Our agency equips technical colleges for courses in flying by video goggles, and is about to go to tender.
We need a small aerobatic quadcopter with 3.5-inch propellers that students can fly, crash and repair.

1. Quantity is 3,000 a year, at about €140 each without battery. Price carries 60 of the 100 award points. Any shortfall against the needs below must be declared with figures.
2. Take-off mass must stay under the legal 250 g with 122 g of battery and action camera on board.
3. Ready to fly but without its battery, it must lie in a case compartment of 240 x 210 x 80 mm.
4. It must run on the packs that the colleges own: four-cell lithium, 14.8 V nominal and 16.8 V full, up to 30 mm wide and 30 mm high, with XT30 connectors. The pack and action camera must stay on at 10 g.
5. Full power is about 800 W, in bursts of one second. Thrust must then be at least five times the take-off weight.
6. A hard landing that puts 50 N upward on one motor should not break the frame.
7. It carries a standard camera, 19 mm wide with an M2 thread in each side. Students set its view by hand, from level to 35 degrees upward.
8. It must work with our 5.8 GHz analogue goggles (right-hand circular) and our 868/915 MHz radios.
9. We buy spares openly, so these patterns are fixed: propellers on a 1.5 mm pin with two M2 screws 5 mm apart; motors with four M2 screws on a 9 or 12 mm circle; video transmitters with M2 mounts 20 mm square. The top must also offer M2 holes 20 mm square for accessories.
10. It flies in dry weather from grass and gravel. Colleges repair it with hand tools and a soldering iron.

---

The mass limit comes first. With 122 g of payload, less than 128 g is left for the craft. I set a budget of 123.8 g, which makes 245.8 g at take-off, or 2.41 N. With 4.2 g in hand, few pieces can be made heavier just to be safe.

**Fitting four discs into the case**

Each propeller sweeps 89 mm. A square layout with a 155 mm motor diagonal puts each motor 54.8 mm from the centreline, so the tips pass 10.3 mm from it. The blades run at a height between the two frame plates, and the front posts reach out to 14 mm, so the tips would hit them. A square of 121 mm clears the posts but is 210 mm long, which fills the compartment with nothing to spare. I therefore spread the motors 121 mm across and 97 mm lengthwise. The tips clear the front posts by 2.1 mm and the discs clear each other by 8 mm front to rear. The swept outline is 210 x 186 mm.

**An arm that price and mass both squeeze**

The frame is one 3 mm bottom plate with its arms in one piece, six posts and a 2 mm top plate. Separate arms would be quicker to replace, but clamping them takes another plate. At 95 x 25 x 2 mm that is over 6 g before cut-outs, and I have 4.2 g. Cut-outs could bring it near that, but would leave nothing for its screws.

Each arm is 6 mm wide with 0.5 mm chamfers, which gives a section modulus of 8.4 mm³. The root is 54 mm from the motor. A thrust of 4.5 N gives 4.5 x 54 / 8.4 = 29 MPa, which is easy. The 50 N landing gives 321 MPa, and that is the real case.

The bottom plate is carbon laminate, with its fibres within 3 degrees of the arms. At some 600 MPa its arm bears 600 x 8.4 / 54 = 93 N. With price at 60 points I chose phenolic laminate for the top plate and the camera cheeks. At about 140 MPa, a phenolic arm 4 mm thick would bear only 39 N. One 8 mm wide would bear about 53 N, but it adds 2 x 4 x 46 mm on each arm, about 2 g in all. A 4 mm phenolic plate also weighs 0.56 g per square centimetre against 0.47 g; with its longer motor screws, and without the tape that carbon needs, that is 3.6 g more. The craft would take off at 245.8 + 3.6 + 2 = 251.4 g, which breaks the mass limit.

Carbon costs more. The motor screws are 5 mm long, as 6 mm ones would end 0.15 mm from the windings. Carbon also conducts. The board lies 2.4 mm above the plate and has two motor leads, 1.3 mm thick, soldered on underneath; that leaves 1.1 mm, so glass-cloth tape, 0.18 mm thick, covers the plate there.

Phenolic is also soft. At 10 GPa its 4 mm arm would give about 5.8 N/mm and bend 0.8 mm under 4.5 N. With some 12 g at its end it would ring near 110 Hz, or 6,600 rpm. The carbon arm, at some 60 GPa, gives about 14 N/mm and bends 0.3 mm. It rings near 175 Hz, or 10,500 rpm, and the rotors pass that speed on their way to hover. That is closer to hover, at about 12,100 rpm, so vibration there is to be tested.

All flat frame pieces are routed. At 3,000 a year this needs no tooling, and a changed hole costs nothing. It asks for inside corners that a small cutter can reach, hence the reliefs at the ends of the cheek slots.

**Twenty-five millimetres between the plates**

Two things set this gap. The camera pivots 12.5 mm above the bottom plate. At 40 degrees up, the rim of its lens stands 12.4 mm above the pivot, just under the top plate; at 35 degrees it has 0.5 mm. The electronics reach 19.8 mm above the bottom plate, and the battery strap, wound up for storage, hangs 3.1 mm below the top plate. That leaves 2.1 mm.

A separate flight controller and speed-controller board would not fit in 2.1 mm, so one 33 mm square board, with a tab at the rear, does both jobs. It sits in silicone grommets on a 26.5 mm pattern. Above it a clear PC adapter carries the bought video transmitter on its 20 mm pattern.

**Rotors**

800 W at 14.8 V is 54 A, or 13.5 A for each motor. I use a bought wound stator, 14 mm across and 4 mm high, at 3,850 rpm/V. It gives about 2.5 mN m per ampere: 20 mN m rated and 32 peak. I estimate that the propeller takes 32 mN m at 31,500 rpm for 4.1 N of thrust, so full throttle uses the whole peak and suits bursts only. Hover needs 0.60 N a motor, and torque falls with thrust: 32 x 0.60 / 4.1 = 4.7 mN m, a quarter of the rating. No reducer is needed.

Round the stator go a base and a bell cap in 7075 aluminium, turned and then milled; 12,000 of each a year suits bar work. Two shielded 2 x 5 x 2.5 mm bearings carry the shaft. Thrust passes from the cap to the shaft's head, down to a clip under the lower bearing, and through that bearing into a land in the base. No press fit carries it. The arm has a 4.8 mm hole for the clip. Its screw slots take both the 9 and the 12 mm circle.

The propellers are moulded in PC, 6,000 a year of each hand. I keep the outer blades at least 1 mm thick up to the tapered trailing edge, which makes them easier to fill. Thinner blades would have less drag.

**Battery, antennas and wiring**

The pack lies on a 2 mm rubber pad, clear of the 1.3 mm screw heads. A 15 x 200 mm strap goes round pack and top plate. A 30 mm square pack uses about 135 mm of it, with the fold at its loop, and leaves 65 mm to lap. At 10 g the payload pulls 0.122 x 98 = 12 N.

Two moulded TPU holders push on to the rear posts. One leans the video antenna back 33 degrees; the other holds the receiver's T antenna behind the tail. Both bend in a crash.

Each motor's three leads run in a flat PC tube taped to its arm and are soldered to the board, one motor to each edge. The battery leads rise between the rear posts. The receiver is taped down behind the stack, with the capacitor on foam above it. The camera has a three-way plug and the transmitter a four-way one, so the transmitter's plug, which carries battery voltage, cannot enter the camera.

**Building and repairing it**

The insulating tape, motors and lead tubes go on the bottom plate first, then the receiver and the board. The soldering is done while the board lies open. Adapter, transmitter, posts, antenna holders and the camera between its cheeks follow. Six screws close the top plate. Propellers go on last, after a test without them. A propeller change takes two screws. A motor change takes four screws and three solder joints, and the top plate, transmitter and adapter must come off first to reach the joints.

**Check against the brief**

- Price: not costed. The phenolic top plate, the single board and the routed flat pieces serve it; the carbon bottom plate does not.
- Mass: to be tested. The budget gives 245.8 g, only 4.2 g under the limit, so every batch must be weighed.
- Case: met, at 210 x 186 mm and about 65 mm high.
- Packs: size is met, with 135 of the strap's 200 mm used, and so is voltage: 16.8 V is under the transmitter's 26 V and the capacitor's 35 V. The connector is a shortfall: an XT30 is rated at 15 A, 30 A peak, and full throttle draws 54 A. I therefore have the board's firmware set to hold the current to 30 A from the start and to 15 A after ten seconds, or the plug could overheat beside the pack. This limit is still to be proven on the bench. Full power needs a plug rated for 54 A on craft and packs, at some cost in mass: may the colleges' packs be changed?
- Pack hold at 10 g: to be tested at 12 N. The action camera has no mount of its own and goes on the pack, under the same strap; one 20 mm high takes up to 40 mm of the 65 mm of lap.
- Power: missed with the XT30, at 30 A x 14.8 V = 444 W; to be tested with a larger plug. The motors' peak rating gives 4 x 13.5 A x 14.8 V = 799 W, but the XT30 would be overloaded in every such burst.
- Thrust: estimated at 16.4 N, 6.8 times the weight, at full power; to be tested. At 444 W it is about 16.4 x (444 / 799)^(2/3) = 11.1 N, 4.6 times: missed with the XT30.
- Landing: met by calculation, at 600 x 8.4 / 54 = 93 N against 50 N; an arm is still to be loaded to prove it.
- Camera: met, level to 35 degrees with 0.5 mm to spare under the top plate, with the camera forward in its slots. Only friction holds the angle, so a knock will shift it.
- Goggles and radio: the goggles are met by the choice of bought units, at 5.8 GHz and right-hand circular. The receiver has the right band, 868/915 MHz, but must also use the radios' protocol, which the buyer has yet to name. Range of both is to be tested. The rear arms, now of conducting carbon, end about 4 mm from the tips of the receiver's T antenna and may shorten its range.
- Spares: met, with a 1.5 mm pin and M2 threads 5 mm apart for propellers, slots for 9 to 12 mm motor circles, and M2 transmitter mounts 20 mm square. The accessory holes have the right pattern but lie under the battery, so an accessory there takes the pack's place: a shortfall. Must accessories fly with the pack on? If so, a second set of holes clear of it has to be worked out, at some cost in mass.
- Repair: met for propellers, motors and frame pieces; motors are changed whole. A broken arm takes a new bottom plate, so 16 motor, six post and four stack screws come out, and fresh insulating tape goes on.
- Grass and gravel: to be tested. The bearings are shielded, but the bells are open for cooling and their magnets will collect iron grit. The craft stands on four screw heads, which will wear until a key no longer grips; feet to spare them have yet to be worked out within the 4.2 g.

One more weak spot is heat. At full throttle the propellers take 4 x 0.032 N m x 3,300 rad/s = 422 W, so nearly half of the 800 W becomes heat, mostly in the motors. I estimate that the board gives off about 7 W at full current and relies on moving air, so full throttle on the bench must stay very short. A one-second burst leaves about 92 J in each motor, enough to warm its 1.4 g of copper and 2 g of steel by some 60 °C. Winding and magnet temperatures, for repeated bursts and for ten seconds at 30 A, must be worked out and measured before release.

**To be done next**

The model that follows has no larger plug, no second set of accessory holes and no feet. The first two steps and the radios' protocol hold up its release.

1. Prove the current limit on the bench, and the motors' temperatures under it.
2. Load an arm with 50 N, test the vibration in hover, work out the feet, and weigh and cost the whole craft.
3. Get the buyer's answers on plugs, accessories and the radios' protocol.

design.py (build123d, millimetres) builds the pieces and their assembly, and ends with product, the parts list, where each made piece names the folder of its shop programs. Its other words: bodies: what moves as one, the first standing still; joins: how the copies of a body hold; joints: a tree, each at 0 in the pose drawn; holds_by: the pair that keeps a setting, or hand, or load; cables: drawn only; order: each copy with the way it comes from, and how far; show: about six seconds of the product at work; carries: the load of its use; yearly: how many are made in a year; spec: the ratings, loads, sizes and flows of such a product; turn: leaves its place by turning; drives: what moves each axis; tools: tool points with their payload; balances: it walks, flies, swims or balances. Part 1 of 2:

FILE: design.py
"""3.5-inch freestyle FPV quadcopter. The nose points to -y, the craft's left side to +x."""
import functools
import math

from build123d import *


# Fasteners
M2, M2_PITCH, M2_CLEAR = 2, 0.4, 2.1
BUTTON_D, BUTTON_H, CAP_D, CAP_H, KEY = 3.6, 1.3, 3.8, 2, 1.5
NUT_FLATS, NUT_H = 4, 1.6
SHORT_SCREW, MOTOR_SCREW, TOP_SCREW, PROP_SCREW, LONG_SCREW, STACK_SCREW = 4, 5, 6, 7, 8, 18  # lengths

# Frame
PLATE_T, TOP_T, CHEEK_T, EDGE_BREAK = 3, 2, 1.5, 0.5
POST_D, POST_L, POST_BREAK = 4, 25, 0.3
POST_THREAD, POST_DRILLED = 5.5, 7
PLATE_Z = CAP_H  # it stands on the heads of the stack screws
DECK_Z = PLATE_Z + PLATE_T
TOP_Z = DECK_Z + POST_L
MOTOR_X, MOTOR_Y, ARM_ANGLE, ARM_W, WAIST_R = 60.5, 48.5, 42, 6, 12
MOUNT_CIRCLE, MOUNT_CIRCLE_WIDE, CLIP_HOLE = 9, 12, 4.8  # the slots take both standard motor patterns
BOARD_PITCH, VIDEO_PITCH = 26.5, 20  # standard 26.5 and 20 square board patterns
NOSE_POST, MID_POST, TAIL_POST = (12, -52), (8.5, -29), (6, 42)
POSTS = [(side * x, y) for x, y in (NOSE_POST, MID_POST, TAIL_POST) for side in (1, -1)]
CAMERA_W = 19  # micro camera standard
CHEEK_X, CHEEK_Y = (CAMERA_W + CHEEK_T) / 2, -42
TAB_L, TAB_PLAY, RELIEF_W, RELIEF_L = 7.6, 0.2, 1.1, 2.7

# Outlines are corners (x, y, radius) of the left half. The motor pad is given along and across its arm.
PLATE_NOSE = [(7.3, -51.7, 1.5), (11, -56, 1.8), (15.3, -54.2, 1.8), (15.5, -49.6, 1.8), (13.6, -47, 2), (11.7, -31, 60), (12.9, -19.5, 12), (14.6, -14.3, 2)]
PLATE_TAIL = [(14.6, 14.3, 2), (12.4, 19.7, 12), (9.7, 30, 40), (9.9, 42.6, 2), (8.2, 45.7, 1.5), (3.6, 45.7, 1.5), (1.9, 41.8, 1.2)]
ARM_ROOT = (-54.5, ARM_W / 2, 2)
PAD = [(-8.3, ARM_W / 2, 4), (-5.1, 6.3, 2), (-2.2, 6.3, 2), (0, 4.7, 1.6), (2.2, 6.3, 2), (5.1, 6.3, 3), (11.6, 3.1, 4)]
PAD_TIP = (14.2, 0, 1.5)
PAD_WINDOW = [(5, 0, 0.8), (7.3, -2.9, 0.8), (11.2, 0, 0.8), (7.3, 2.9, 0.8)]
WINDOW_R = 0.9
STACK_WINDOW = [(1.9, 1.9), (10.1, 1.9), (1.9, 12.9)]
TRUSS_X, TRUSS_DEPTH, TRUSS_YS = 7.2, 6.5, (-21, -36.5)
DIAMOND, DIAMOND_YS = 4.2, (-29, -45.5)
TAIL_WINDOW = [(5, 14.9), (9.8, 19.3), (6.2, 36.6), (3.3, 33.2)]
TOP_OUTLINE = [(7, -50.3, 2), (10.5, -55.4, 1.8), (14.2, -55, 1.8), (15.2, -51.5, 2), (12.6, -45, 12), (12.6, -35.8, 1.5), (11.2, -34, 1.5), (11.2, -23.3, 1.5),
               (13.7, -20.3, 2), (13.7, -16.3, 2), (12.6, -14.3, 2), (12.6, 11, 2), (14.3, 13.3, 2), (14.3, 18.7, 2), (12, 21.7, 2), (11.7, 26, 6),
               (8.1, 38.3, 2), (9.1, 40.8, 2), (9.1, 43.6, 1.5), (7.2, 45.2, 1.5), (4.2, 45.2, 1.5), (3, 43, 2), (2.6, 39.5, 2)]
SLOT_W = 2.2
CROSS_SLOTS = [(-41, 10), (-36.5, 7), (-32, 12), (-27.5, 7)]  # y, length
LONG_SLOTS = [(2.6, -18.5, 7.6), (7.8, -18.5, 7.6), (3.1, 0, 15.6), (9.3, 0, 9.8)]  # x, y, length
KITE = [(0, 10.5), (3.3, 17.8), (1.1, 26.3), (-1.1, 26.3), (-3.3, 17.8)]
TOP_WINDOW = [(6.3, 17.2), (9, 21.5), (6, 34.4), (3.6, 33.4)]
SINK_D, SINK_DEPTH = 3.7, 0.7
CHEEK_EDGE = [(7, 0, 0), (4.7, 18, 30), (6.8, POST_L, 0)]  # half width, height, radius
CHEEK_SLOTS, CHEEK_SLOT_PITCH = (9, 7.2, 5.4), 6.3  # lengths from the lowest up

# Motor 1404, heights from the underside of its base
FLANGE_T, LOBE_R, WEB_R, LOBE_BLEND = 2.2, 1.8, 3.8, 1.1
NECK_D, TUBE_D, TUBE_TOP, LAND_D = 6.8, 6.15, 10.5, 4.2
BEARING_BORE, BEARING_D, BEARING_W, INNER_RING_D, BALL_D = 2, 5, 2.5, 2.9, 0.8  # MR52ZZ
BALL_CIRCLE, BEARING_SEAT, JOURNAL_D = 3.3, 4.99, 1.99  # tight in the base, a sliding fit on the shaft
SHIM_D, SHIM_T, END_PLAY = 3, 0.3, 0.1  # the lower shim is picked from 0.2 to 0.4, in steps of 0.05, to leave this play
CLIP_GROOVE, CLIP_D, CLIP_T, GROOVE_W = 1.5, 4, 0.4, 0.45  # DIN 6799
CLIP_Z = -SHIM_T - END_PLAY - CLIP_T
STATOR_D, STATOR_H, STATOR_Z, STATOR_BORE, YOKE_D = 14, 4, 4.1, 6.2, 7.8
TEETH, TOOTH_W, SHOE_T, SLOT_GAP, COIL_T = 9, 1.3, 0.6, 1, 0.75
POLES, AIR_GAP, MAGNET_H, MAGNET_W, BOND = 12, 0.2, 4.5, 3.2, 0.02
BELL_D, RING_Z, RING_H, RIM_H, RIM_BREAK = 18.2, 3.5, 5.8, 1, 0.4
RING_BORE, SPIGOT_D, SPIGOT_H, SPIGOT_LEAD, CAP_BORE = 16.6, 16.63, 2, 0.25, 15  # the ring is pressed on, which centres it
NOTCH_W, NOTCH_H = MAGNET_W + 2 * BOND, 1  # notches in the spigot space the magnets
RING_TOP = RING_Z + RING_H
SPIGOT_Z = RING_TOP - SPIGOT_H
SEAT_D, SEAT_Z, RIM_LAND_D = 8.2, 13.2, 15.4
HUB_Z, RECESS_Z = TUBE_TOP + SHIM_T, RING_TOP + 0.2
SPOKE_PAIRS, SPOKE_W, SPOKE_GAP, SPOKE_PHASE, VENT_R = 3, 0.8, 2.2, 20, 0.8
PILOT_D, PILOT_L, PROP_PITCH_CIRCLE = 1.5, 3.8, 5  # T-mount propeller standard
SHAFT_END, SHAFT_PRESS, SHAFT_BREAK, PRESS_LEAD = -1.6, 2.01, 0.25, 0.3
# The shaft is pressed in from above until its head seats in the cap, so the thrust doesn't hang on the fit; the seat's cone leads it in
SHAFT_HEAD_D, HEAD_SEAT_D, HEAD_SEAT_DEPTH, HEAD_SEAT_ANGLE = 2.35, 2.4, 0.45, 118
SHAFT_HEAD_TOP, SHAFT_TIP = SEAT_Z - 0.1, SEAT_Z + PILOT_L
LEAD_IN = 0.1

# Propeller, heights from its seat
BLADES, HUB_D, HUB_H, DRAFT, PILOT_HOLE, PROP_HOLE = 3, 10.5, 5, 1, 1.55, 2.2
CORE_D, CORE_DEPTH = 2.4, 3.3
CAMBER, HUB_ROUND = 0.04, 0.5  # the camber as a share of the chord
BLADE_EDGE, BLADE_TAIL, TAIL_TAPER = 0.3, 1, 1.2
AEROFOIL = [(0, 0, 0), (0, 0, 0.9), (0.2, 1.3, 1.4), (0.55, 1.55, 1)]  # poles from the round nose on: shares of chord, camber and thickness
# radius, leading edge y and z, trailing edge y and z, thickness; the outer blade starts at the trailing edge's kink
BLADE_ROOT = [(2.5, 2.6, 3.6, -3.1, 1, 2.4), (6, 4, 4.7, -3.9, 0.5, 2.1), (9.5, 5.5, 6.3, -4.4, -0.1, 1.7), (13, 5.9, 6.9, -4.7, -1.2, 1.5)]
BLADE_OUTER = [BLADE_ROOT[-1], (17, 5.9, 6.8, -4.1, 0.4, 1.3), (22, 5.4, 6.4, -3.6, 1.7, 1.1), (28, 4.3, 5.9, -3.8, 2.7, 1.1), (34, 2.8, 5.2, -4.7, 3, 1.1),
               (39, 0.9, 4.5, -5.8, 2.9, 1), (42, -0.9, 3.9, -6.4, 2.7, 1), (44, -3, 3.3, -6.6, 2.5, 1)]
# name, side, end, hand (1 is anticlockwise from above), angle at rest
ROTORS = [("front left", 1, -1, -1, 210), ("front right", -1, -1, 1, 228), ("rear right", -1, 1, -1, 16), ("rear left", 1, 1, 1, 153)]

# Lead covers are flat tubes: the leads are threaded through, and the floor is taped to the arm between its chamfers
COVER_W, COVER_H, COVER_WALL, COVER_R, COVER_L, COVER_START = 6, 2.8, 0.6, 1.2, 34, 13

# Board stack
BOARD_W, BOARD_T, BOARD_R, GROMMET_HOLE = 33, 1.6, 2.5, 3
GROMMET_D, BOARD_FLANGES, SPACER_D, SPACER_L = 4.8, (0.8, 2.4), 4.5, 4.4  # grommets are drawn as their nuts squeeze them, by a tenth
GROMMET_Z = DECK_Z + NUT_H  # steel nuts lock the stack screws to the plate
TAPE_T, TAPE_HOLE = 0.18, 5  # insulates the carbon plate under the board; its holes clear the lock nuts
BOARD_Z = GROMMET_Z + BOARD_FLANGES[0]
BOARD_TOP = BOARD_Z + BOARD_T
SPACER_Z = BOARD_TOP + BOARD_FLANGES[1]
ADAPTER_Z, ADAPTER_T = SPACER_Z + SPACER_L, 1.5  # thick enough to be tapped for the transmitter's screws
ADAPTER_SIDE = [(18.2, 3.8, 2), (13.3, 9, 1.2), (16.2, 11.5, 2), (16.2, 16.2, 2.6)]
ADAPTER_SPARE, ADAPTER_WINDOW, ADAPTER_HOLE = 15, 15, 2.4
VIDEO_W, VIDEO_T, VIDEO_FLANGES = 26, 1, (3, 0.9)
VIDEO_Z = ADAPTER_Z + ADAPTER_T + VIDEO_FLANGES[0]
VIDEO_NUT_Z = VIDEO_Z + VIDEO_T + VIDEO_FLANGES[1]
SHIELD = (23, 14, 1.8)
PLUG, SOCKET, PLUG_GRIP, PLUG_SHIFT = (5, 5, 1.9), (4.25, 6, 2.9), 0.04, 1.4  # JST SH, four ways
SMALL_PLUG, SMALL_SOCKET = (PLUG[0], 4, PLUG[2]), (SOCKET[0], 5, SOCKET[2])  # JST SH, three ways, so that the transmitter's plug can't enter the camera
VIDEO_PLUG_AT, MMCX_X, MMCX_D, MMCX_L = (10, 3.5), -3.5, 3.5, 5
USB_Y, TAB_W, TAB_END = 5.2, 20.6, 26.5  # the tab carries the battery pads, the shunt and the clamp
PHASE_EDGE, PHASE_PLACES, PHASE_HOLE = 15, (-0.7, -4.6, -8.5), 1.4
BATTERY_PADS, BATTERY_HOLE = [(6.5, 23.7), (-6.5, 23.7)], 2.7  # plus, minus; both joints lie over the frame's tail windows
CAPACITOR_D, CAPACITOR_L, CAPACITOR_Y, CAPACITOR_Z = 10, 13, 22, 16.8
CAPACITOR_PADS, CAPACITOR_LEAD, CAPACITOR_HOLE = [(7.5, 20.4), (2.5, 20.4)], 0.6, 0.8  # plus, minus
CAMERA_PADS = [(x, -15.2) for x in (2.5, 4.25, 6)]  # ground, 5 V, video
VIDEO_PADS = [(x, -12.5) for x in (4.25, 6, 7.75, 9.5)]  # battery, ground, video, control
RECEIVER_PADS = [(x, 13) for x in (-9, -7.25, -5.5, -3.75)]  # ground, 5 V, transmit, receive
RECEIVER, RECEIVER_Y = (18, 11, 3), 33
CAPACITOR_X, CUSHION, CUSHION_Y = (CAPACITOR_PADS[0][0] + CAPACITOR_PADS[1][0]) / 2, (4, 4, 4.2), 32.5

# Battery mount. The pad lifts the pack clear of the screw heads. The 15 x 200 strap is drawn wound up, as it is stowed without a pack;
# opened, it goes under the plate, round a pack up to 35 wide and 35 high, through its steel loop, and 45 back on itself.
GRIP_W, GRIP_L, GRIP_T = 25.2, 29, 2
STRAP_W, STRAP_T, STRAP_STEP, STRAP_TURNS, LOOP_WIRE, LOOP_H = 15, 1, 1.05, 3, 1.6, 8
GRIP_Z = TOP_Z + TOP_T
LOOP_X = -GRIP_W / 2 - (STRAP_TURNS - 1) * STRAP_STEP - STRAP_T - LOOP_WIRE / 2

# Camera, about its pivot
CAMERA_Y, CAMERA_Z, CAMERA_TILT = -44.5, DECK_Z + POST_L / 2, 18
CAMERA_FRONT, CAMERA_BACK, CAMERA_THREAD = 2.5, 7.5, 3.2
LENS_D, LENS_FRONT, LENS_HEAD, BARREL_D, GLASS_D = 14.2, 11.2, 3.6, 12, 8
LOCK_RING_Z, LOCK_RING_H, LOCK_RING_FLUTES = 4.9, 1.3, 30

# Tail
ANTENNA_ROOT, ANTENNA_LEAN = (0, 51.5, 28.5), 33
STEM_D, STEM_SUNK, STEM_L, COLLAR_D, COLLAR_L, HEAD_D, HEAD_CONE, HEAD_L = 3.8, 8, 20, 5, 5, 15.5, 2, 10.5
SLEEVE_D, HOLDER_H, HOLDER_W, HOLDER_FRONT, HOLDER_BACK = 6.6, 9.5, 9, 44, 53.5
BOSS_D, BOSS_PROUD, BOSS_L, BORE_LEAD = 6.8, 1.5, 14, 0.3
EAR_ROOT, EAR_WAY, EAR_L, EAR_D, EAR_HOLE = (3.5, 47.8, 24.3), (0.8, 0.5, 0.3), 6.2, 6.6, 3
DIPOLE_Y, DIPOLE_Z, DIPOLE_SPAN, DIPOLE_WIRE, DIPOLE_CAP, DIPOLE_CAP_L = 64, 5.6, 156, 1.6, 3.3, 14
DIPOLE_HUB, DIPOLE_END, DIPOLE_STUB = 5.2, 3.4, 8
EYE_X, EYE_T, EYE_R, FORK_W, FORK_H = 17, 2.6, 3.8, 2.8, 4.4
SLEEVE_BORE, STEM_BORE, EYE_BORE, COAX_WAY = 3.85, 3.65, 3.25, 2  # the soft bores stretch by 0.15, and slide by hand with 20 to 50 N
COAX_Z = DECK_Z + FORK_H - COAX_WAY / 2
XT30, XT30_PITCH = (10.2, 5.2, 10.5), 5  # XT30 standard
XT30_AT, XT30_TURNS = (-4.5, 54.5, 54), (-27, -11, 21)  # where its leads hold it
SHRINK_D, SHRINK_L, PIN_D, PIN_TAIL = 3.1, 15, 2, 2

# Wires: 26 AWG motor leads, 18 AWG battery leads, 30 AWG harnesses, coaxial leads
LEAD_D, BATTERY_WIRE_D, SIGNAL_D, VIDEO_COAX_D, RADIO_COAX_D = 1.3, 2.3, 0.8, 1.4, 1.1
# Bends of the front left and the rear left motor's leads; the other two are turned half round. They keep low past the USB socket and the boot button.
LEAD_WAYS = [[[(20.5, -13.9, 6.4), (16.6, -15.5, 6.3), (11, -18.2, 7.6), (3.5, -17.7, 9.3)],
              [(20.7, -15.3, 6.4), (17.3, -16.7, 6.4), (11, -19.6, 7.6), (1, -19, 9.4)],
              [(20.9, -16.7, 6.4), (18, -17.9, 6.5), (11, -21, 7.6), (-2, -19.8, 9.5)]],
             [[(20.3, 12.6, 6.2), (18.3, 6, 6), (16.8, 2, 6)], [(21.6, 11.8, 6.2), (20.5, 3.5, 6.1), (19.6, -0.8, 7.5), (17.6, -3.3, 9.3)], [(22.9, 11, 6.2), (22, 2, 6.1), (20.7, -3.5, 7.6), (17.8, -7.2, 9.5)]]]
# The rear right motor's leads instead climb on to the board's tab and cross it ahead of the battery's and the capacitor's joints
TAB_WAYS = [[(-20.5, 13.9, 6.4), (-17.6, 16.4, 7.4), (-12, 17.3, 10), (-7, 15.7, 9.8), (-3, 15.4, 9.7)],
            [(-20.7, 15.3, 6.4), (-18, 17.7, 7.4), (-12, 18.7, 10), (-6.6, 17.1, 9.8), (1.5, 16.9, 9.7)],
            [(-20.9, 16.7, 6.4), (-18.4, 19, 7.4), (-12, 20.1, 10), (-6.2, 18.5, 9.8), (4.5, 18.2, 9.7)]]
# The camera harness's loop of slack: points of its first wire, and the step to the next wire
CAMERA_LOOP = [((-2.5, -29.5, 18.8), (1, 0, 0)), ((-4, -24.5, 20), (1, 0, 0)), ((-5, -21, 16.5), (1, 0, 0)), ((-5, -23.5, 12.5), (1, 0, 0)), ((-4, -27.5, 11.2), (0.7, 0.5, -0.5)),
               ((-0.8, -29.3, 11.2), (0, 0, -0.9)), ((2.2, -27, 11.2), (0.8, -0.3, -0.5)), ((2.4, -22.5, 11.2), (1.3, 0, 0))]
WIRE_COLOURS = {"black": "#1c1c1e", "red": "#d8322c", "yellow": "#e8c020", "green": "#2f8f4a", "white": "#eeeeea", "grey": "#55555a"}


def square(pitch):
    return [(x * pitch / 2, y * pitch / 2) for x, y in ((1, -1), (-1, -1), (-1, 1), (1, 1))]


def polar(radius, angle):
    return radius * math.cos(math.radians(angle)), radius * math.sin(math.radians(angle))


def turned(point, angle):
    c, s = polar(1, angle)
    return (point[0] * c - point[1] * s, point[0] * s + point[1] * c, *point[2:])


def flipped(points, side, end=1):
    return [(side * p[0], end * p[1], *p[2:]) for p in points]


def both_sides(half):
    return half + flipped(half, -1)[::-1]


def on_arm(points, side=1, end=1):
    """Points given along and across an arm from its motor, in the frame's coordinates."""
    return flipped([(MOTOR_X + p[0], MOTOR_Y + p[1], *p[2:]) for p in (turned(q, ARM_ANGLE) for q in points)], side, end)


def rounded(corners, radius=0):
    """The face of a polygon whose corners (x, y) or (x, y, radius) are rounded."""
    points, edges, ends = [Vector(c[0], c[1]) for c in corners], [], []
    for k, corner in enumerate(corners):
        r, p = corner[2] if len(corner) > 2 else radius, points[k]
        a, b = (points[k - 1] - p).normalized(), (points[(k + 1) % len(points)] - p).normalized()
        half = math.radians(a.get_angle(b)) / 2
        ends.append((p + a * (r / math.tan(half)), p + b * (r / math.tan(half))))
        if r:
            edges.append(Edge.make_three_point_arc(ends[-1][0], p + (a + b).normalized() * (r / math.sin(half) - r), ends[-1][1]))
    edges += [Edge.make_line(ends[k - 1][1], ends[k][0]) for k in range(len(ends))]
    face = Face(Wire(edges))
    return face if face.normal_at().Z > 0 else -face


def turning(profile):
    """A half section (radius, z), to be revolved about z."""
    return Plane.XZ * rounded(profile)


ON_FLOOR = (Align.CENTER, Align.CENTER, Align.MIN)
UPWARD = Rot(X=180)  # a screw or hole that enters from below
QUADRANTS = [(side, end) for _, side, end, _, _ in ROTORS]
MOUNT_ANGLES = (45, 135, 225, 315)


@functools.cache
def tab_slots():
    """Mortises for the cheeks, with reliefs for the cutter at both ends."""
    with BuildSketch() as slots:
        with Locations((CHEEK_X, CHEEK_Y), (-CHEEK_X, CHEEK_Y)):
            Rectangle(CHEEK_T + TAB_PLAY, TAB_L - RELIEF_W)
            with GridLocations(0, TAB_L + TAB_PLAY - RELIEF_W, 1, 2):
                SlotOverall(RELIEF_L, RELIEF_W)
    return slots.sketch


@functools.cache
def bottom_outline():
    arm = [ARM_ROOT, *PAD, PAD_TIP, *flipped(PAD, 1, -1)[::-1]]
    waist = MOTOR_X - (MOTOR_Y - ARM_W / 2 / polar(1, ARM_ANGLE)[0]) / math.tan(math.radians(ARM_ANGLE))
    return rounded(both_sides(PLATE_NOSE + on_arm(arm, 1, -1) + [(waist, 0, WAIST_R)] + on_arm(arm)[::-1] + PLATE_TAIL))


@functools.cache
def bottom_windows():
    windows = [flipped(STACK_WINDOW, *q) for q in QUADRANTS] + [flipped(TAIL_WINDOW, side) for side in (1, -1)]
    windows += [flipped([(TRUSS_X, y - TRUSS_DEPTH), (TRUSS_X, y + TRUSS_DEPTH), (TRUSS_X - TRUSS_DEPTH, y)], side) for y in TRUSS_YS for side in (1, -1)]
    windows += [[(0, y - DIAMOND), (DIAMOND, y), (0, y + DIAMOND), (-DIAMOND, y)] for y in DIAMOND_YS]
    return [rounded(w, WINDOW_R) for w in windows]


@functools.cache
def pad_openings():
    """Screw slots, the hole for the shaft's clip and the bumper's loop, about the motor's axis."""
    with BuildSketch() as pad:
        with PolarLocations((MOUNT_CIRCLE + MOUNT_CIRCLE_WIDE) / 4, 4, MOUNT_ANGLES[0]):
            SlotCenterToCenter((MOUNT_CIRCLE_WIDE - MOUNT_CIRCLE) / 2, M2_CLEAR)
        Circle(CLIP_HOLE / 2)
        add(rounded(PAD_WINDOW))
    return pad.sketch


def arm_place(side, end, z=0):
    return Location((side * MOTOR_X, end * MOTOR_Y, z), math.degrees(math.atan2(*flipped([polar(1, ARM_ANGLE)], side, end)[0][::-1])))


def make_bottom_plate():
    with BuildPart() as plate:
        extrude(bottom_outline(), PLATE_T)
        chamfer(plate.edges().filter_by(Plane.XY), EDGE_BREAK)
        with BuildSketch():
            add(bottom_windows())
            add(tab_slots())
            with Locations(*[arm_place(*q) for q in QUADRANTS]):
                add(pad_openings())
            with Locations(*POSTS, *square(BOARD_PITCH), *square(VIDEO_PITCH)):
                Circle(M2_CLEAR / 2)
        extrude(amount=PLATE_T, mode=Mode.SUBTRACT)
    return plate.part


@functools.cache
def long_slots():
    with BuildSketch() as slots:
        for x, y, length in LONG_SLOTS:
            with Locations((x, y), (-x, y)):
                SlotOverall(length, SLOT_W, rotation=90)
    return slots.sketch


@functools.cache
def top_windows():
    with BuildSketch() as windows:
        for y, length in CROSS_SLOTS:
            with Locations((0, y)):
                SlotOverall(length, SLOT_W)
        add(long_slots())
        add([rounded(w, WINDOW_R) for w in (KITE, TOP_WINDOW, flipped(TOP_WINDOW, -1))])
    return windows.sketch


def make_top_plate():
    with BuildPart() as plate:
        extrude(rounded(both_sides(TOP_OUTLINE)), TOP_T)
        chamfer(plate.edges().group_by(Axis.Z)[-1], EDGE_BREAK)
        with BuildSketch():
            add(top_windows())
            add(tab_slots())
            with Locations(*POSTS):
                Circle(M2_CLEAR / 2)
        extrude(amount=TOP_T, mode=Mode.SUBTRACT)
        with Locations(*[(x, y, TOP_T) for x, y in square(VIDEO_PITCH)]):
            CounterBoreHole(M2_CLEAR / 2, SINK_D / 2, SINK_DEPTH)
    return plate.part


@functools.cache
def grip_shape():
    with BuildSketch() as shape:
        RectangleRounded(GRIP_W, GRIP_L, 2)
        add(long_slots(), mode=Mode.SUBTRACT)
        with Locations(*square(VIDEO_PITCH)):
            Circle(M2_CLEAR / 2, mode=Mode.SUBTRACT)
    return shape.sketch


def make_battery_pad():
    with BuildPart() as pad:
        extrude(grip_shape(), GRIP_T)
    return pad.part


def strap_side(out):
    """Corners of the wound strap's inner (out = 0) or outer face, from its tip under the plate to its eye on the right."""
    corners = [(2 - GRIP_W / 2, TOP_Z - out, 0)]
    for turn in range(STRAP_TURNS):
        o = turn * STRAP_STEP + out
        x, top, r = GRIP_W / 2 + o, GRIP_Z + GRIP_T + o, o + 0.1
        corners += [(x, TOP_Z - o, r), (x, top, r), (-x, top, r), (-x, TOP_Z - o - STRAP_STEP, r + STRAP_STEP)]
    return corners[:-1] + [(corners[-1][0], GRIP_Z - 1, 0)]


def make_battery_strap():
    with BuildPart() as strap:
        with BuildSketch(Plane.XZ):
            add(rounded(strap_side(0) + strap_side(STRAP_T)[::-1]))
            with Locations((LOOP_X, GRIP_Z - 1)):
                Circle(LOOP_WIRE / 2 + STRAP_T - 0.1)
                Circle(LOOP_WIRE / 2, mode=Mode.SUBTRACT)
        extrude(amount=STRAP_W / 2, both=True)
    return strap.part


def make_strap_loop():
    """Hangs by its upper bar, which is its y axis."""
    with BuildPart() as loop:
        with BuildSketch(Plane.XZ):
            Circle(LOOP_WIRE / 2)
        sweep(path=(Plane.YZ * rounded(both_sides([(STRAP_W / 2 + LOOP_WIRE, 0), (STRAP_W / 2 + LOOP_WIRE, -LOOP_H)]), LOOP_WIRE)).outer_wire())
    return loop.part


def make_camera_cheek():
    """Lies flat; y is its height above the bottom plate."""
    tab, tip = TAB_L / 2, 0.5
    with BuildPart() as cheek:
        with BuildSketch():
            add(rounded(both_sides([(tab, -PLATE_T, tip), (tab, 0, 0), *CHEEK_EDGE, (tab, POST_L, 0), (tab, POST_L + TOP_T, tip)])))
            with Locations(*[(side * (tab + RELIEF_W / 2), z) for side in (1, -1) for z in (0, POST_L)]):
                Circle(RELIEF_W / 2, mode=Mode.SUBTRACT)  # the tabs' shoulders seat flat
            for k, length in enumerate(CHEEK_SLOTS):
                with Locations((0, POST_L / 2 + (k - 1) * CHEEK_SLOT_PITCH)):
                    SlotOverall(length, M2_CLEAR, mode=Mode.SUBTRACT)
        extrude(amount=CHEEK_T)
    return cheek.part


def make_standoff():
    """Its outside is diamond knurled."""
    with BuildPart() as post:
        Cylinder(POST_D / 2, POST_L, align=ON_FLOOR)
        chamfer(post.edges().filter_by(GeomType.CIRCLE), POST_BREAK)
        for end in (Plane.XY.offset(POST_L), Plane(z_dir=(0, 0, -1), origin=(0, 0, 0))):
            with Locations(end):
                Hole(M2 / 2, POST_THREAD)
                Hole((M2 - M2_PITCH) / 2, POST_DRILLED)
    return post.part


@functools.cache
def cover_section():
    with BuildSketch() as section:
        for inset, mode in ((0, Mode.ADD), (COVER_WALL, Mode.SUBTRACT)):
            add(rounded(both_sides([(COVER_W / 2 - inset, inset, 0), (COVER_W / 2 - inset, COVER_H - inset, COVER_R - inset)])), mode=mode)
    return section.sketch


def make_lead_cover():
    with BuildPart() as cover:
        extrude(Plane.YZ * cover_section(), COVER_L)
    return cover.part


@functools.cache
def adapter_shape():
    side = flipped(ADAPTER_SIDE[:-1], 1, -1)[::-1] + ADAPTER_SIDE
    with BuildSketch() as shape:
        add(rounded([turned(c, a) for a in (0, 90, 180, 270) for c in side]))
        with Locations(*square(BOARD_PITCH), *[polar(ADAPTER_SPARE, a) for a in (0, 90, 180, 270)]):
            Circle(ADAPTER_HOLE / 2, mode=Mode.SUBTRACT)
        RectangleRounded(ADAPTER_WINDOW, ADAPTER_WINDOW, 3, mode=Mode.SUBTRACT)
    return shape.sketch


def make_adapter_plate():
    """The transmitter's screws are run tight into its threads from below, and then stand as studs."""
    with BuildPart() as plate:
        extrude(adapter_shape(), ADAPTER_T)
        with Locations(*[(x, y, ADAPTER_T) for x, y in square(VIDEO_PITCH)]):
            Hole(M2 / 2, ADAPTER_T)
    return plate.part


def antenna_place():
    return Pos(ANTENNA_ROOT) * Rot(X=-ANTENNA_LEAN)


def ear_planes():
    return [Plane(origin=root, x_dir=(way[1], -way[0], 0), z_dir=way) for side in (1, -1) for root, way in [flipped([EAR_ROOT, EAR_WAY], side)]]


def make_antenna_holder(bored=True):
    """Grips the video antenna in a boss; its two ears take the tubes of a receiver with whip antennas."""
    low, (post_x, post_y), mouth = TOP_Z - HOLDER_H, TAIL_POST, Plane(antenna_place()).offset(BOSS_PROUD)
    with BuildPart() as holder:
        with BuildSketch(Plane.XY.offset(low)):
            with Locations(*flipped([TAIL_POST], 1), *flipped([TAIL_POST], -1)):
                Circle(SLEEVE_D / 2)
            add(rounded(both_sides([(post_x + 2, HOLDER_FRONT, 0), (HOLDER_W / 2, HOLDER_BACK - 3, 3), (HOLDER_W / 2 - 2, HOLDER_BACK, 2)])))
        extrude(amount=HOLDER_H)
        with BuildSketch(*ear_planes()):
            RegularPolygon(EAR_D / 2, 6, rotation=30)
        extrude(amount=EAR_L)
        with Locations(antenna_place()):
            Box(HOLDER_W + 2, 12, 6, align=ON_FLOOR, mode=Mode.SUBTRACT)  # the slope that the boss stands on
        with BuildSketch(mouth):
            Circle(BOSS_D / 2)
        extrude(amount=-BOSS_L)
        split(bisect_by=Plane.XY.offset(low))
        with Locations(*[Pos(x, post_y, low) * UPWARD for x in (post_x, -post_x)]):
            CounterSinkHole(SLEEVE_BORE / 2, SLEEVE_BORE / 2 + BORE_LEAD, HOLDER_H, 90)
        if bored:
            with Locations(mouth):
                CounterSinkHole(STEM_BORE / 2, STEM_BORE / 2 + BORE_LEAD, BOSS_L, 90)
            with Locations(*[ear.offset(EAR_L) for ear in ear_planes()]):
                Hole(EAR_HOLE / 2, EAR_L - 2)
    return holder.part


def make_dipole_holder():
    """An A-frame on the rear posts; its legs spread while the T antenna's arms are threaded through their closed eyes."""
    (post_x, post_y), eye = TAIL_POST, DIPOLE_Z - DECK_Z
    with BuildPart() as holder:
        with BuildSketch():
            with Locations((post_x, post_y), (-post_x, post_y)):
                Circle(SLEEVE_D / 2)
            with Locations((0, post_y + 1)):
                Rectangle(2 * post_x, FORK_W)
            for side in (1, -1):
                root, tip = Vector(side * (post_x + 1.5), post_y), Vector(side * (EYE_X - 0.2), DIPOLE_Y - EYE_R + 0.3)
                SlotCenterPoint((root + tip) / 2, tip, FORK_W)
        extrude(amount=FORK_H)
        with BuildSketch(Plane.YZ.offset(EYE_X), Plane.YZ.offset(-EYE_X)):
            with Locations((DIPOLE_Y, eye)):
                RegularPolygon(EYE_R, 6, major_radius=False)
                Circle(EYE_BORE / 2, mode=Mode.SUBTRACT)
        extrude(amount=EYE_T / 2, both=True)
        with Locations(*[Pos(x, post_y) * UPWARD for x in (post_x, -post_x)]):
            CounterSinkHole(SLEEVE_BORE / 2, SLEEVE_BORE / 2 + BORE_LEAD, FORK_H, 90)
        with Locations((0, post_y + 1, FORK_H - COAX_WAY)):
            Box(COAX_WAY, SLEEVE_D, FORK_H, align=ON_FLOOR, mode=Mode.SUBTRACT)
    return holder.part


@functools.cache
def base_flange():
    with BuildSketch() as flange:
        Circle(WEB_R)
        with PolarLocations(MOUNT_CIRCLE / 2, 4, MOUNT_ANGLES[0]):
            Circle(LOBE_R)
        fillet([v for v in flange.vertices() if abs(math.hypot(v.X, v.Y) - WEB_R) < 1e-3 and abs(v.Y) > 0.1], LOBE_BLEND)
    return flange.sketch


def make_motor_base():
    seat, land = BEARING_SEAT / 2, LAND_D / 2
    with BuildPart() as base:
        extrude(base_flange(), FLANGE_T)
        revolve(turning([(0, 0), (NECK_D / 2, 0), (NECK_D / 2, STATOR_Z), (TUBE_D / 2, STATOR_Z), (TUBE_D / 2, TUBE_TOP - LEAD_IN), (TUBE_D / 2 - LEAD_IN, TUBE_TOP), (0, TUBE_TOP)]), Axis.Z)
        revolve(turning([(0, 0), (seat + LEAD_IN, 0), (seat, LEAD_IN), (seat, BEARING_W), (land, BEARING_W), (land, TUBE_TOP - BEARING_W), (seat, TUBE_TOP - BEARING_W),
                         (seat, TUBE_TOP - LEAD_IN), (seat + LEAD_IN, TUBE_TOP), (0, TUBE_TOP)]), Axis.Z, mode=Mode.SUBTRACT)
        with Locations((0, 0, FLANGE_T)), PolarLocations(MOUNT_CIRCLE / 2, 4, MOUNT_ANGLES[0]):
            Hole(M2 / 2, FLANGE_T)
    return base.part


@functools.cache
def cap_vents():
    with BuildSketch() as vents:
        Circle(CAP_BORE / 2 - 0.1)
        Circle(SEAT_D / 2 + 0.1, mode=Mode.SUBTRACT)
        with PolarLocations(CAP_BORE / 3, SPOKE_PAIRS, SPOKE_PHASE), GridLocations(0, SPOKE_GAP + SPOKE_W, 1, 2):
            Rectangle(CAP_BORE / 2, SPOKE_W, mode=Mode.SUBTRACT)
    with BuildSketch() as eased:
        add([offset(offset(f, -VENT_R, mode=Mode.PRIVATE), VENT_R, mode=Mode.PRIVATE) for f in vents.faces()])
    return eased.sketch


def head_seat_z(d):
    """The height at which the cone under the shaft's head has this diameter."""
    return SEAT_Z - HEAD_SEAT_DEPTH - (HEAD_SEAT_D - d) / 2 / math.tan(math.radians(HEAD_SEAT_ANGLE / 2))


def make_bell_cap():
    rim, spigot, bore, head = RING_TOP + RIM_H, SPIGOT_D / 2, BEARING_BORE / 2, HEAD_SEAT_D / 2
    with BuildPart() as cap:
        revolve(turning([(bore, HUB_Z), (SEAT_D / 2, HUB_Z), (CAP_BORE / 2, RECESS_Z), (CAP_BORE / 2, SPIGOT_Z), (spigot - SPIGOT_LEAD, SPIGOT_Z),
                         (spigot, SPIGOT_Z + SPIGOT_LEAD), (spigot, RING_TOP), (BELL_D / 2, RING_TOP), (BELL_D / 2, rim - RIM_BREAK), (BELL_D / 2 - RIM_BREAK, rim),
                         (RIM_LAND_D / 2, rim), (SEAT_D / 2, SEAT_Z), (head, SEAT_Z), (head, head_seat_z(HEAD_SEAT_D)), (bore, head_seat_z(BEARING_BORE))]), Axis.Z)
        extrude(cap_vents(), SEAT_Z, mode=Mode.SUBTRACT)
        with Locations((0, 0, SPIGOT_Z)), PolarLocations(CAP_BORE / 2, POLES):
            Box(2, NOTCH_W, NOTCH_H, align=ON_FLOOR, mode=Mode.SUBTRACT)
        with Locations((0, 0, SEAT_Z)), PolarLocations(PROP_PITCH_CIRCLE / 2, 4):
            Hole(M2 / 2, SEAT_Z - HUB_Z)
    return cap.part


def make_flux_ring():
    with BuildPart() as ring:
        with BuildSketch(Plane.XY.offset(RING_Z)):
            Circle(BELL_D / 2)
            Circle(RING_BORE / 2, mode=Mode.SUBTRACT)
        extrude(amount=RING_H)
        chamfer(ring.edges().filter_by(GeomType.CIRCLE), LEAD_IN)
    return ring.part


def make_motor_shaft():
    r, press, head, pilot, groove = JOURNAL_D / 2, SHAFT_PRESS / 2, SHAFT_HEAD_D / 2, PILOT_D / 2, CLIP_GROOVE / 2
    with BuildPart() as shaft:
        revolve(turning([(0, SHAFT_END), (r - SHAFT_BREAK, SHAFT_END), (r, SHAFT_END + SHAFT_BREAK), (r, CLIP_Z), (groove, CLIP_Z), (groove, CLIP_Z + GROOVE_W),
                         (r, CLIP_Z + GROOVE_W), (r, HUB_Z - PRESS_LEAD), (press, HUB_Z), (press, head_seat_z(SHAFT_PRESS)), (head, head_seat_z(SHAFT_HEAD_D)), (head, SHAFT_HEAD_TOP),
                         (pilot, SHAFT_HEAD_TOP), (pilot, SHAFT_TIP - SHAFT_BREAK), (pilot - SHAFT_BREAK, SHAFT_TIP), (0, SHAFT_TIP)]), Axis.Z)
    return shaft.part


def make_magnet():
    with BuildPart() as magnet:
        with BuildSketch(Plane.XY.offset(SPIGOT_Z + NOTCH_H)):
            Circle(RING_BORE / 2 - BOND)
            Circle(STATOR_D / 2 + AIR_GAP, mode=Mode.SUBTRACT)
            Rectangle(RING_BORE, MAGNET_W, align=(Align.MIN, Align.CENTER), mode=Mode.INTERSECT)
        extrude(amount=-MAGNET_H)
    return magnet.part


def make_stator_core():
    with BuildPart() as core:
        with BuildSketch(Plane.XY.offset(STATOR_Z)):
            Circle(STATOR_D / 2)
            Circle(STATOR_D / 2 - SHOE_T, mode=Mode.SUBTRACT)
            with PolarLocations(STATOR_D / 2, TEETH, 0):
                Rectangle(3 * SHOE_T, SLOT_GAP, mode=Mode.SUBTRACT)
            with PolarLocations(0, TEETH, 180 / TEETH):
                Rectangle(STATOR_D / 2 - SHOE_T / 2, TOOTH_W, align=(Align.MIN, Align.CENTER))
            Circle(YOKE_D / 2)
            Circle(STATOR_BORE / 2, mode=Mode.SUBTRACT)
        extrude(amount=STATOR_H)
    return core.part


def make_winding():
    """Nine coils, and the turns that cross between them under the yoke."""
    inner, outer = YOKE_D / 2 + 0.1, STATOR_D / 2 - SHOE_T - 0.2
    with BuildPart() as winding:
        with BuildSketch(*[Plane.YZ.rotated((0, 0, (k + 0.5) * 360 / TEETH)).offset(inner) for k in range(TEETH)]):
            with Locations((0, STATOR_Z + STATOR_H / 2)):
                RectangleRounded(TOOTH_W + 2 * COIL_T, STATOR_H + 2 * COIL_T, COIL_T + 0.2)
                Rectangle(TOOTH_W, STATOR_H, mode=Mode.SUBTRACT)
        extrude(amount=outer - inner)
        with BuildSketch(Plane.XY.offset(STATOR_Z - COIL_T - 0.2)):
            Circle(inner + 1.2)
            Circle(inner + 0.3, mode=Mode.SUBTRACT)
        extrude(amount=0.6)
    return winding.part


def make_ring(outer, bore, height):
    with BuildPart() as ring:
        with BuildSketch():
            Circle(outer / 2)
            Circle(bore / 2, mode=Mode.SUBTRACT)
        extrude(amount=height)
    return ring.part


def make_bearing_outer_ring():
    """With its balls and shields."""
    r, race, shield, w = BEARING_D / 2, LAND_D / 2, INNER_RING_D / 2 + 0.04, BEARING_W
    with BuildPart() as ring:
        revolve(turning([(shield, 0.1), (race, 0.1), (race, 0), (r, 0), (r, w), (race, w), (race, w - 0.1), (shield, w - 0.1)]), Axis.Z)
        with Locations((0, 0, w / 2)):
            Torus(BALL_CIRCLE / 2, BALL_D / 2)
    return ring.part


def make_bearing_inner_ring():
    with BuildPart() as ring:
        add(make_ring(INNER_RING_D, BEARING_BORE, BEARING_W))
        with Locations((0, 0, BEARING_W / 2)):
            Torus(BALL_CIRCLE / 2, BALL_D / 2 + 0.02, mode=Mode.SUBTRACT)
    return ring.part


def make_shim():
    return make_ring(SHIM_D, BEARING_BORE + 0.05, SHIM_T)


def make_clip():
    with BuildPart() as clip:
        with BuildSketch():
            Circle(CLIP_D / 2)
            Circle(CLIP_GROOVE / 2, mode=Mode.SUBTRACT)
            Rectangle(CLIP_D, CLIP_GROOVE * 0.85, align=(Align.MIN, Align.CENTER), mode=Mode.SUBTRACT)
        extrude(amount=CLIP_T)
    return clip.part


def blade_line(row, lift, hand):
    """Across a blade from leading to trailing edge, the aerofoil's poles and then the taper's end: its back (lift 1), its camber line (0) or its face (-1)."""
    r, lead_y, lead_z, trail_y, trail_z, thick = row
    chord = math.hypot(lead_y - trail_y, lead_z - trail_z)
    steep, taper = chord / (lead_y - trail_y), TAIL_TAPER / chord
    poles = [(t, arch, max(BLADE_EDGE, steep * thick * full)) for t, arch, full in AEROFOIL] + [(1 - taper, 4 * taper, steep * BLADE_TAIL), (1, 0, BLADE_EDGE)]
    return [Vector(r, hand * (lead_y + (trail_y - lead_y) * t), lead_z + (trail_z - lead_z) * t + CAMBER * chord * arch + lift * height / 2) for t, arch, height in poles]


def blade_section(row, hand):
    (*back, top), (*face, bottom) = blade_line(row, 1, hand), blade_line(row, -1, hand)
    tail = [back[-1], top, bottom, face[-1]]
    return Wire([Edge.make_bezier(*back), *(Edge.make_line(a, b) for a, b in zip(tail, tail[1:])), Edge.make_bezier(*face[::-1]), Edge.make_line(face[0], back[0])])


def make_propeller(hand):
    lofts = [Solid.make_loft([blade_section(row, hand) for row in rows]) for rows in (BLADE_ROOT, BLADE_OUTER)]
    slope = math.tan(math.radians(DRAFT))
    with BuildPart() as propeller:
        Cone(HUB_D / 2, HUB_D / 2 - HUB_H * slope, HUB_H, rotation=(0, 0, 60), align=ON_FLOOR)
        fillet(propeller.edges().group_by(Axis.Z)[-1], HUB_ROUND)
        for part in lofts:
            with PolarLocations(0, BLADES):
                add(part)
        Cylinder(PILOT_HOLE / 2, HUB_H, align=ON_FLOOR, mode=Mode.SUBTRACT)
        with PolarLocations(PROP_PITCH_CIRCLE / 2, 2, 90):
            Cylinder(PROP_HOLE / 2, HUB_H, align=ON_FLOOR, mode=Mode.SUBTRACT)
        with PolarLocations(PROP_PITCH_CIRCLE / 2 + 0.4, 2):
            Cone(CORE_D / 2, CORE_D / 2 - CORE_DEPTH * slope, CORE_DEPTH, align=ON_FLOOR, mode=Mode.SUBTRACT)
    return propeller.part


def make_anticlockwise_propeller():
    return make_propeller(1)


def make_clockwise_propeller():
    return make_propeller(-1)


# The speed controllers lie in a pinwheel: each motor's pads are on the next edge round
PHASE_TURNS = (-90, 180, 90, 0)
PHASE_PADS = [[turned((PHASE_EDGE, y), angle) for y in PHASE_PLACES] for angle in PHASE_TURNS]


def board_outline():
    edge = BOARD_W / 2
    return rounded(both_sides([(edge, -edge, BOARD_R), (edge, edge, BOARD_R), (TAB_W / 2, edge, 1), (TAB_W / 2, TAB_END, 1)]))


def make_control_board():
    with BuildPart() as board:
        with BuildSketch():
            add(board_outline())
            for places, d in ((square(BOARD_PITCH), GROMMET_HOLE), (sum(PHASE_PADS, []), PHASE_HOLE), (BATTERY_PADS, BATTERY_HOLE), (CAPACITOR_PADS, CAPACITOR_HOLE)):
                with Locations(*places):
                    Circle(d / 2, mode=Mode.SUBTRACT)
        extrude(amount=BOARD_T)
    return board.part


def make_insulating_tape():
    """Covers the carbon plate wherever the board lies over it, and leaves the plate's windows open."""
    with BuildPart() as tape:
        with BuildSketch():
            add(board_outline())
            add(bottom_outline(), mode=Mode.INTERSECT)
            add(bottom_windows(), mode=Mode.SUBTRACT)
            with Locations(*square(BOARD_PITCH)):
                Circle(TAPE_HOLE / 2, mode=Mode.SUBTRACT)
        extrude(amount=TAPE_T)
    return tape.part


def make_grommet(below, board, above):
    r, waist, top = GROMMET_D / 2, GROMMET_HOLE / 2, below + board + above
    with BuildPart() as grommet:
        revolve(turning([(M2 / 2, 0, 0), (r - 0.15, 0, 0.3), (r, below, 0), (waist, below, 0), (waist, below + board, 0), (r, below + board, 0), (r - 0.15, top, 0.1), (M2 / 2, top, 0)]), Axis.Z)
    return grommet.part


def make_board_grommet():
    return make_grommet(BOARD_FLANGES[0], BOARD_T, BOARD_FLANGES[1])


def make_video_grommet():
    return make_grommet(VIDEO_FLANGES[0], VIDEO_T, VIDEO_FLANGES[1])


def make_stack_spacer():
    return make_ring(SPACER_D, M2_CLEAR, SPACER_L)

def make_video_transmitter():
    with BuildPart() as board:
        with BuildSketch():
            RectangleRounded(VIDEO_W, VIDEO_W, 2.8)
            with Locations(*square(VIDEO_PITCH)):
                Circle(GROMMET_HOLE / 2, mode=Mode.SUBTRACT)
        extrude(amount=VIDEO_T)
        with BuildSketch(Plane.XY.offset(VIDEO_T)):  # regulator and channel lamps
            with Locations((0, -VIDEO_PITCH / 2)), GridLocations(2.4, 0, 5, 1):
                Rectangle(1.3, 2.2)
            with Locations((3, VIDEO_PITCH / 2)):
                Rectangle(4, 4)
        extrude(amount=1)
    return board.part


def make_video_shield():
    """The can over the radio stage, and the MMCX socket behind it."""
    with BuildPart() as shield:
        with Locations((0, 0, VIDEO_T)):
            Box(*SHIELD, align=ON_FLOOR)
        fillet(shield.edges().group_by(Axis.Z)[-1], 0.4)
        with Locations((MMCX_X, SHIELD[1] / 2 - 1, VIDEO_T)):
            Box(MMCX_D, VIDEO_W / 2 - SHIELD[1] / 2 + 1, MMCX_D, align=(Align.CENTER, Align.MIN, Align.MIN))
        with Locations(Plane.XZ.offset(-VIDEO_W / 2) * Pos(MMCX_X, VIDEO_T + MMCX_D / 2)):
            Cylinder(1.2, 3, align=ON_FLOOR, mode=Mode.SUBTRACT)
    return shield.part


def make_mmcx_plug():
    with BuildPart() as plug:
        revolve(turning([(0, -2.8), (1.2, -2.8), (1.2, 0), (MMCX_D / 2, 0), (MMCX_D / 2, 2.5), (1.1, 2.5), (1.1, MMCX_L), (0, MMCX_L)]), Axis.Z)
    return plug.part


def make_socket(size, plug):
    """Opens toward +x; a rib keys its plug."""
    with BuildPart() as socket:
        Box(*size)
        with Locations((PLUG_SHIFT, 0, 0)):
            Box(*plug, mode=Mode.SUBTRACT)
        with Locations((PLUG_SHIFT, 0, plug[2] / 2)):
            Box(plug[0], 1, 0.3, mode=Mode.SUBTRACT)
    return socket.part


def make_plug(size):
    with BuildPart() as plug:
        with Locations((PLUG_SHIFT, 0, 0)):
            Box(size[0], size[1] + PLUG_GRIP, size[2])
        with Locations((PLUG_SHIFT, 0, size[2] / 2)):
            Box(size[0], 1, 0.3)
    return plug.part


def make_capacitor():
    """Lies along y, with its leads bent down into the board."""
    x, r = CAPACITOR_X, CAPACITOR_D / 2
    with BuildPart() as capacitor:
        can = [(0, 0.3, 0), (r - 1.2, 0.3, 0), (r - 1.2, 0, 0), (r, 0, 0.6), (r, 1.3, 0), (r - 0.5, 2, 0.4), (r, 2.7, 0), (r, CAPACITOR_L, 0.7), (0, CAPACITOR_L, 0)]
        place = Pos(x, CAPACITOR_Y, CAPACITOR_Z) * Rot(X=-90)
        revolve(place * turning(can), Axis((x, 0, CAPACITOR_Z), (0, 1, 0)))
        for pad in CAPACITOR_PADS:
            with BuildLine() as way:
                FilletPolyline([(pad[0], CAPACITOR_Y + 1, CAPACITOR_Z), (*pad, CAPACITOR_Z), (*pad, BOARD_Z - 0.3)], radius=0.9)
            with BuildSketch(Plane(way.line @ 0, z_dir=way.line % 0)):
                Circle(CAPACITOR_LEAD / 2)
            sweep(path=way.line)
    return capacitor.part


def make_cushion():
    """Foam tape between the receiver and the capacitor, whose leads would otherwise shake through."""
    with BuildPart() as cushion:
        Box(*CUSHION, align=ON_FLOOR)
        with Locations((0, 0, CAPACITOR_Z - DECK_Z - RECEIVER[2])):
            Cylinder(CAPACITOR_D / 2, CAPACITOR_L, rotation=(90, 0, 0), mode=Mode.SUBTRACT)
    return cushion.part


def make_receiver():
    with BuildPart() as receiver:
        Box(*RECEIVER, align=ON_FLOOR)
        fillet(receiver.edges().group_by(Axis.Z)[-1].filter_by(Axis.X), 1)
    return receiver.part


def make_camera():
    """Looks along z; the pivot is its x axis."""
    r, neck = LENS_D / 2, LENS_FRONT - LENS_HEAD
    with BuildPart() as camera:
        with BuildSketch(Plane.XY.offset(-CAMERA_BACK)):
            RectangleRounded(CAMERA_W, CAMERA_W, 3)
        extrude(amount=CAMERA_BACK + CAMERA_FRONT)
        chamfer(camera.edges().group_by(Axis.Z)[0], 2)
        chamfer(camera.edges().group_by(Axis.Z)[-1], 0.8)
        revolve(turning([(0, CAMERA_FRONT), (r + 0.2, CAMERA_FRONT), (r + 0.2, LOCK_RING_Z - 0.3), (r - 0.4, LOCK_RING_Z - 0.3), (r - 0.4, LOCK_RING_Z), (r + 0.2, LOCK_RING_Z),
                         (r + 0.2, LOCK_RING_Z + LOCK_RING_H), (BARREL_D / 2, LOCK_RING_Z + LOCK_RING_H), (BARREL_D / 2, neck - 0.6), (r, neck),
                         (r, LENS_FRONT - 0.4), (r - 0.4, LENS_FRONT), (GLASS_D / 2 + 0.5, LENS_FRONT), (GLASS_D / 2, LENS_FRONT - 0.6), (GLASS_D / 2, LENS_FRONT - 1.5), (0, LENS_FRONT - 1.5)]), Axis.Z)
        with Locations((0, 0, LOCK_RING_Z)), PolarLocations(r + 0.3, LOCK_RING_FLUTES):
            Cylinder(0.4, LOCK_RING_H, align=ON_FLOOR, mode=Mode.SUBTRACT)
        with Locations(Plane.YZ.offset(CAMERA_W / 2), Plane.ZY.offset(CAMERA_W / 2)):
            Hole(M2 / 2, CAMERA_THREAD)
        with Locations(CAMERA_SOCKET):
            Box(*SMALL_SOCKET, mode=Mode.SUBTRACT)
    return camera.part


def make_lens():
    with BuildPart() as lens:
        with BuildSketch(Plane.XZ):
            with BuildLine():
                Polyline((0, LENS_FRONT), (0, LENS_FRONT - 1.5), (GLASS_D / 2, LENS_FRONT - 1.5), (GLASS_D / 2, LENS_FRONT - 0.8))
                TangentArc((0, LENS_FRONT), (GLASS_D / 2, LENS_FRONT - 0.8), tangent=(1, 0))
            make_face()
        revolve(axis=Axis.Z)
    return lens.part


def make_video_antenna():
    neck, head = STEM_L + COLLAR_L, STEM_L + COLLAR_L + HEAD_CONE
    with BuildPart() as antenna:
        revolve(turning([(0, -STEM_SUNK, 0), (STEM_D / 2, -STEM_SUNK, 0.5), (STEM_D / 2, STEM_L, 0), (COLLAR_D / 2, STEM_L, 0.2), (COLLAR_D / 2, neck, 1),
                         (HEAD_D / 2, head, 1), (HEAD_D / 2, head + HEAD_L, 1.8), (0, head + HEAD_L + 0.3, 0)]), Axis.Z)
    return antenna.part


def make_dipole():
    """The receiver's T antenna, along x."""
    tip, cap, eye = DIPOLE_SPAN / 2, DIPOLE_SPAN / 2 - DIPOLE_CAP_L, EYE_X - EYE_T / 2
    half = [(3, DIPOLE_HUB / 2, 0), (eye, DIPOLE_END / 2 + 0.2, 0), (eye, DIPOLE_END / 2, 0), (eye + EYE_T, DIPOLE_END / 2, 0.3), (eye + EYE_T, DIPOLE_WIRE / 2, 0),
            (cap, DIPOLE_WIRE / 2, 0), (cap, DIPOLE_CAP / 2, 0.2), (tip, DIPOLE_CAP / 2, 1.5), (tip, 0, 0)]
    with BuildPart() as dipole:
        revolve(rounded(half[::-1] + flipped(half, -1)), Axis.X)
        revolve(rounded([(0, 3.8, 0), (2.9, 3.8, 1), (2.9, -3, 1), (1.4, -DIPOLE_STUB, 0.3), (0, -DIPOLE_STUB, 0)]), Axis.Y)
    return dipole.part


def make_battery_plug():
    """Male XT30 housing, open toward +z; the two cut corners key it."""
    w, t, h = XT30
    with BuildPart() as plug:
        for inset, z, mode in ((0, 0, Mode.ADD), (0.6, 3.5, Mode.SUBTRACT)):
            x, y = w / 2 - inset, t / 2 - inset
            shape = rounded([(x, -y, 0.4), (x, y, 0.4), (1.3 - x, y, 0.4), (-x, y - 1.3, 0.4), (-x, 1.3 - y, 0.4), (1.3 - x, -y, 0.4)])
            extrude(Pos(Z=z) * shape, h - z, mode=mode)
        with BuildSketch(Plane.XZ.offset(t / 2), Plane.XZ.offset(0.3 - t / 2)):  # finger grips
            add(rounded(both_sides([(3.6, 0.7, 0.2), (3.6, 2, 0.3), (2.6, 3, 0.3)])))
        extrude(amount=-0.3, mode=Mode.SUBTRACT)
        with Locations((0, 0, 0.7)), GridLocations(w, 0, 2, 1):  # the grips run round the narrow sides
            Box(0.6, t, 2.3, align=ON_FLOOR, mode=Mode.SUBTRACT)
        with Locations((0, 0, h)), GridLocations(XT30_PITCH, 0, 2, 1):
            Hole(PIN_D / 2, h)
    return plug.part


def make_plug_pin():
    with BuildPart() as pin:
        revolve(turning([(0, -PIN_TAIL, 0), (PIN_D / 2, -PIN_TAIL, 0), (PIN_D / 2, XT30[2] - 0.8, 0.8), (0, XT30[2] - 0.8, 0)]), Axis.Z)
    return pin.part


def make_shrink_sleeve():
    """Shrunk over a pin's solder cup and its lead."""
    r, lead = SHRINK_D / 2, BATTERY_WIRE_D / 2
    with BuildPart() as sleeve:
        revolve(turning([(PIN_D / 2, 0), (PIN_D / 2, -PIN_TAIL), (lead, -PIN_TAIL), (lead, -SHRINK_L), (r, -SHRINK_L), (r, 0)]), Axis.Z)
    return sleeve.part


def make_button_screw(length):
    with BuildPart() as screw:
        with BuildSketch(Plane.XZ):
            with BuildLine():
                Polyline((1.05, BUTTON_H), (0, BUTTON_H), (0, -length), (M2 / 2 - 0.2, -length), (M2 / 2, 0.2 - length), (M2 / 2, 0), (BUTTON_D / 2, 0), (BUTTON_D / 2, 0.3))
                RadiusArc((BUTTON_D / 2, 0.3), (1.05, BUTTON_H), -1.5)
            make_face()
        revolve(axis=Axis.Z)
        with BuildSketch(Plane.XY.offset(BUTTON_H)):
            RegularPolygon(KEY / 2, 6, major_radius=False)
        extrude(amount=-0.9, mode=Mode.SUBTRACT)
    return screw.part


def make_stack_screw():
    with BuildPart() as screw:
        revolve(turning([(0, -STACK_SCREW), (M2 / 2 - 0.24, -STACK_SCREW), (M2 / 2, 0.24 - STACK_SCREW), (M2 / 2, 0), (CAP_D / 2, 0), (CAP_D / 2, CAP_H - 0.2), (CAP_D / 2 - 0.15, CAP_H), (0, CAP_H)]), Axis.Z)
        with BuildSketch(Plane.XY.offset(CAP_H)):
            RegularPolygon(KEY / 2, 6, major_radius=False)
        extrude(amount=-1.1, mode=Mode.SUBTRACT)
    return screw.part


def make_nut():
    corner = NUT_FLATS / math.sqrt(3)
    with BuildPart() as nut:
        with BuildSketch():
            RegularPolygon(NUT_FLATS / 2, 6, major_radius=False)
        extrude(amount=NUT_H)
        revolve(turning([(M2 / 2, 0), (corner - 0.35, 0), (corner + 0.05, 0.3), (corner + 0.05, NUT_H - 0.3), (corner - 0.35, NUT_H), (M2 / 2, NUT_H)]), Axis.Z, mode=Mode.INTERSECT)
    return nut.part


# Places
STATORS = [arm_place(side, end, DECK_Z) for side, end in QUADRANTS]
BELLS = [Location((side * MOTOR_X, end * MOTOR_Y, DECK_Z), angle) for _, side, end, _, angle in ROTORS]
BEARING_ZS = (0, TUBE_TOP - BEARING_W)
CAMERA = Pos(0, CAMERA_Y, CAMERA_Z) * Rot(X=90 - CAMERA_TILT)
CAMERA_SOCKET = Pos(0, 4, SOCKET[0] / 2 - CAMERA_BACK) * Rot(Y=90) * Rot(X=90)
VIDEO_SOCKET = Pos(VIDEO_PLUG_AT[0], VIDEO_PLUG_AT[1], VIDEO_Z - SOCKET[2] / 2) * Rot(Z=-90)
MMCX = Pos(MMCX_X, VIDEO_W / 2, VIDEO_Z + VIDEO_T + MMCX_D / 2) * Rot(X=-90)
BATTERY_PLUG = Location(XT30_AT, XT30_TURNS)
PLUG_PINS = [BATTERY_PLUG * Pos(X=side * XT30_PITCH / 2) for side in (1, -1)]  # plus, minus

if __name__ == "__main__":
    screw = {length: make_button_screw(length) for length in (SHORT_SCREW, MOTOR_SCREW, TOP_SCREW, PROP_SCREW, LONG_SCREW)}
    standoff, cheek, cover, nut, stack_screw = make_standoff(), make_camera_cheek(), make_lead_cover(), make_nut(), make_stack_screw()
    base, core, winding, outer_ring, inner_ring = make_motor_base(), make_stator_core(), make_winding(), make_bearing_outer_ring(), make_bearing_inner_ring()
    cap, ring, magnet, shaft, shim, clip = make_bell_cap(), make_flux_ring(), make_magnet(), make_motor_shaft(), make_shim(), make_clip()
    clockwise, anticlockwise = make_clockwise_propeller(), make_anticlockwise_propeller()
    board_grommet, video_grommet, spacer = make_board_grommet(), make_video_grommet(), make_stack_spacer()
    pin, sleeve = make_plug_pin(), make_shrink_sleeve()
    assembly = Compound(children=[
        Pos(Z=PLATE_Z) * make_bottom_plate(),  # Bottom plate-1
        Pos(Z=DECK_Z) * make_insulating_tape(),  # Insulating tape-1
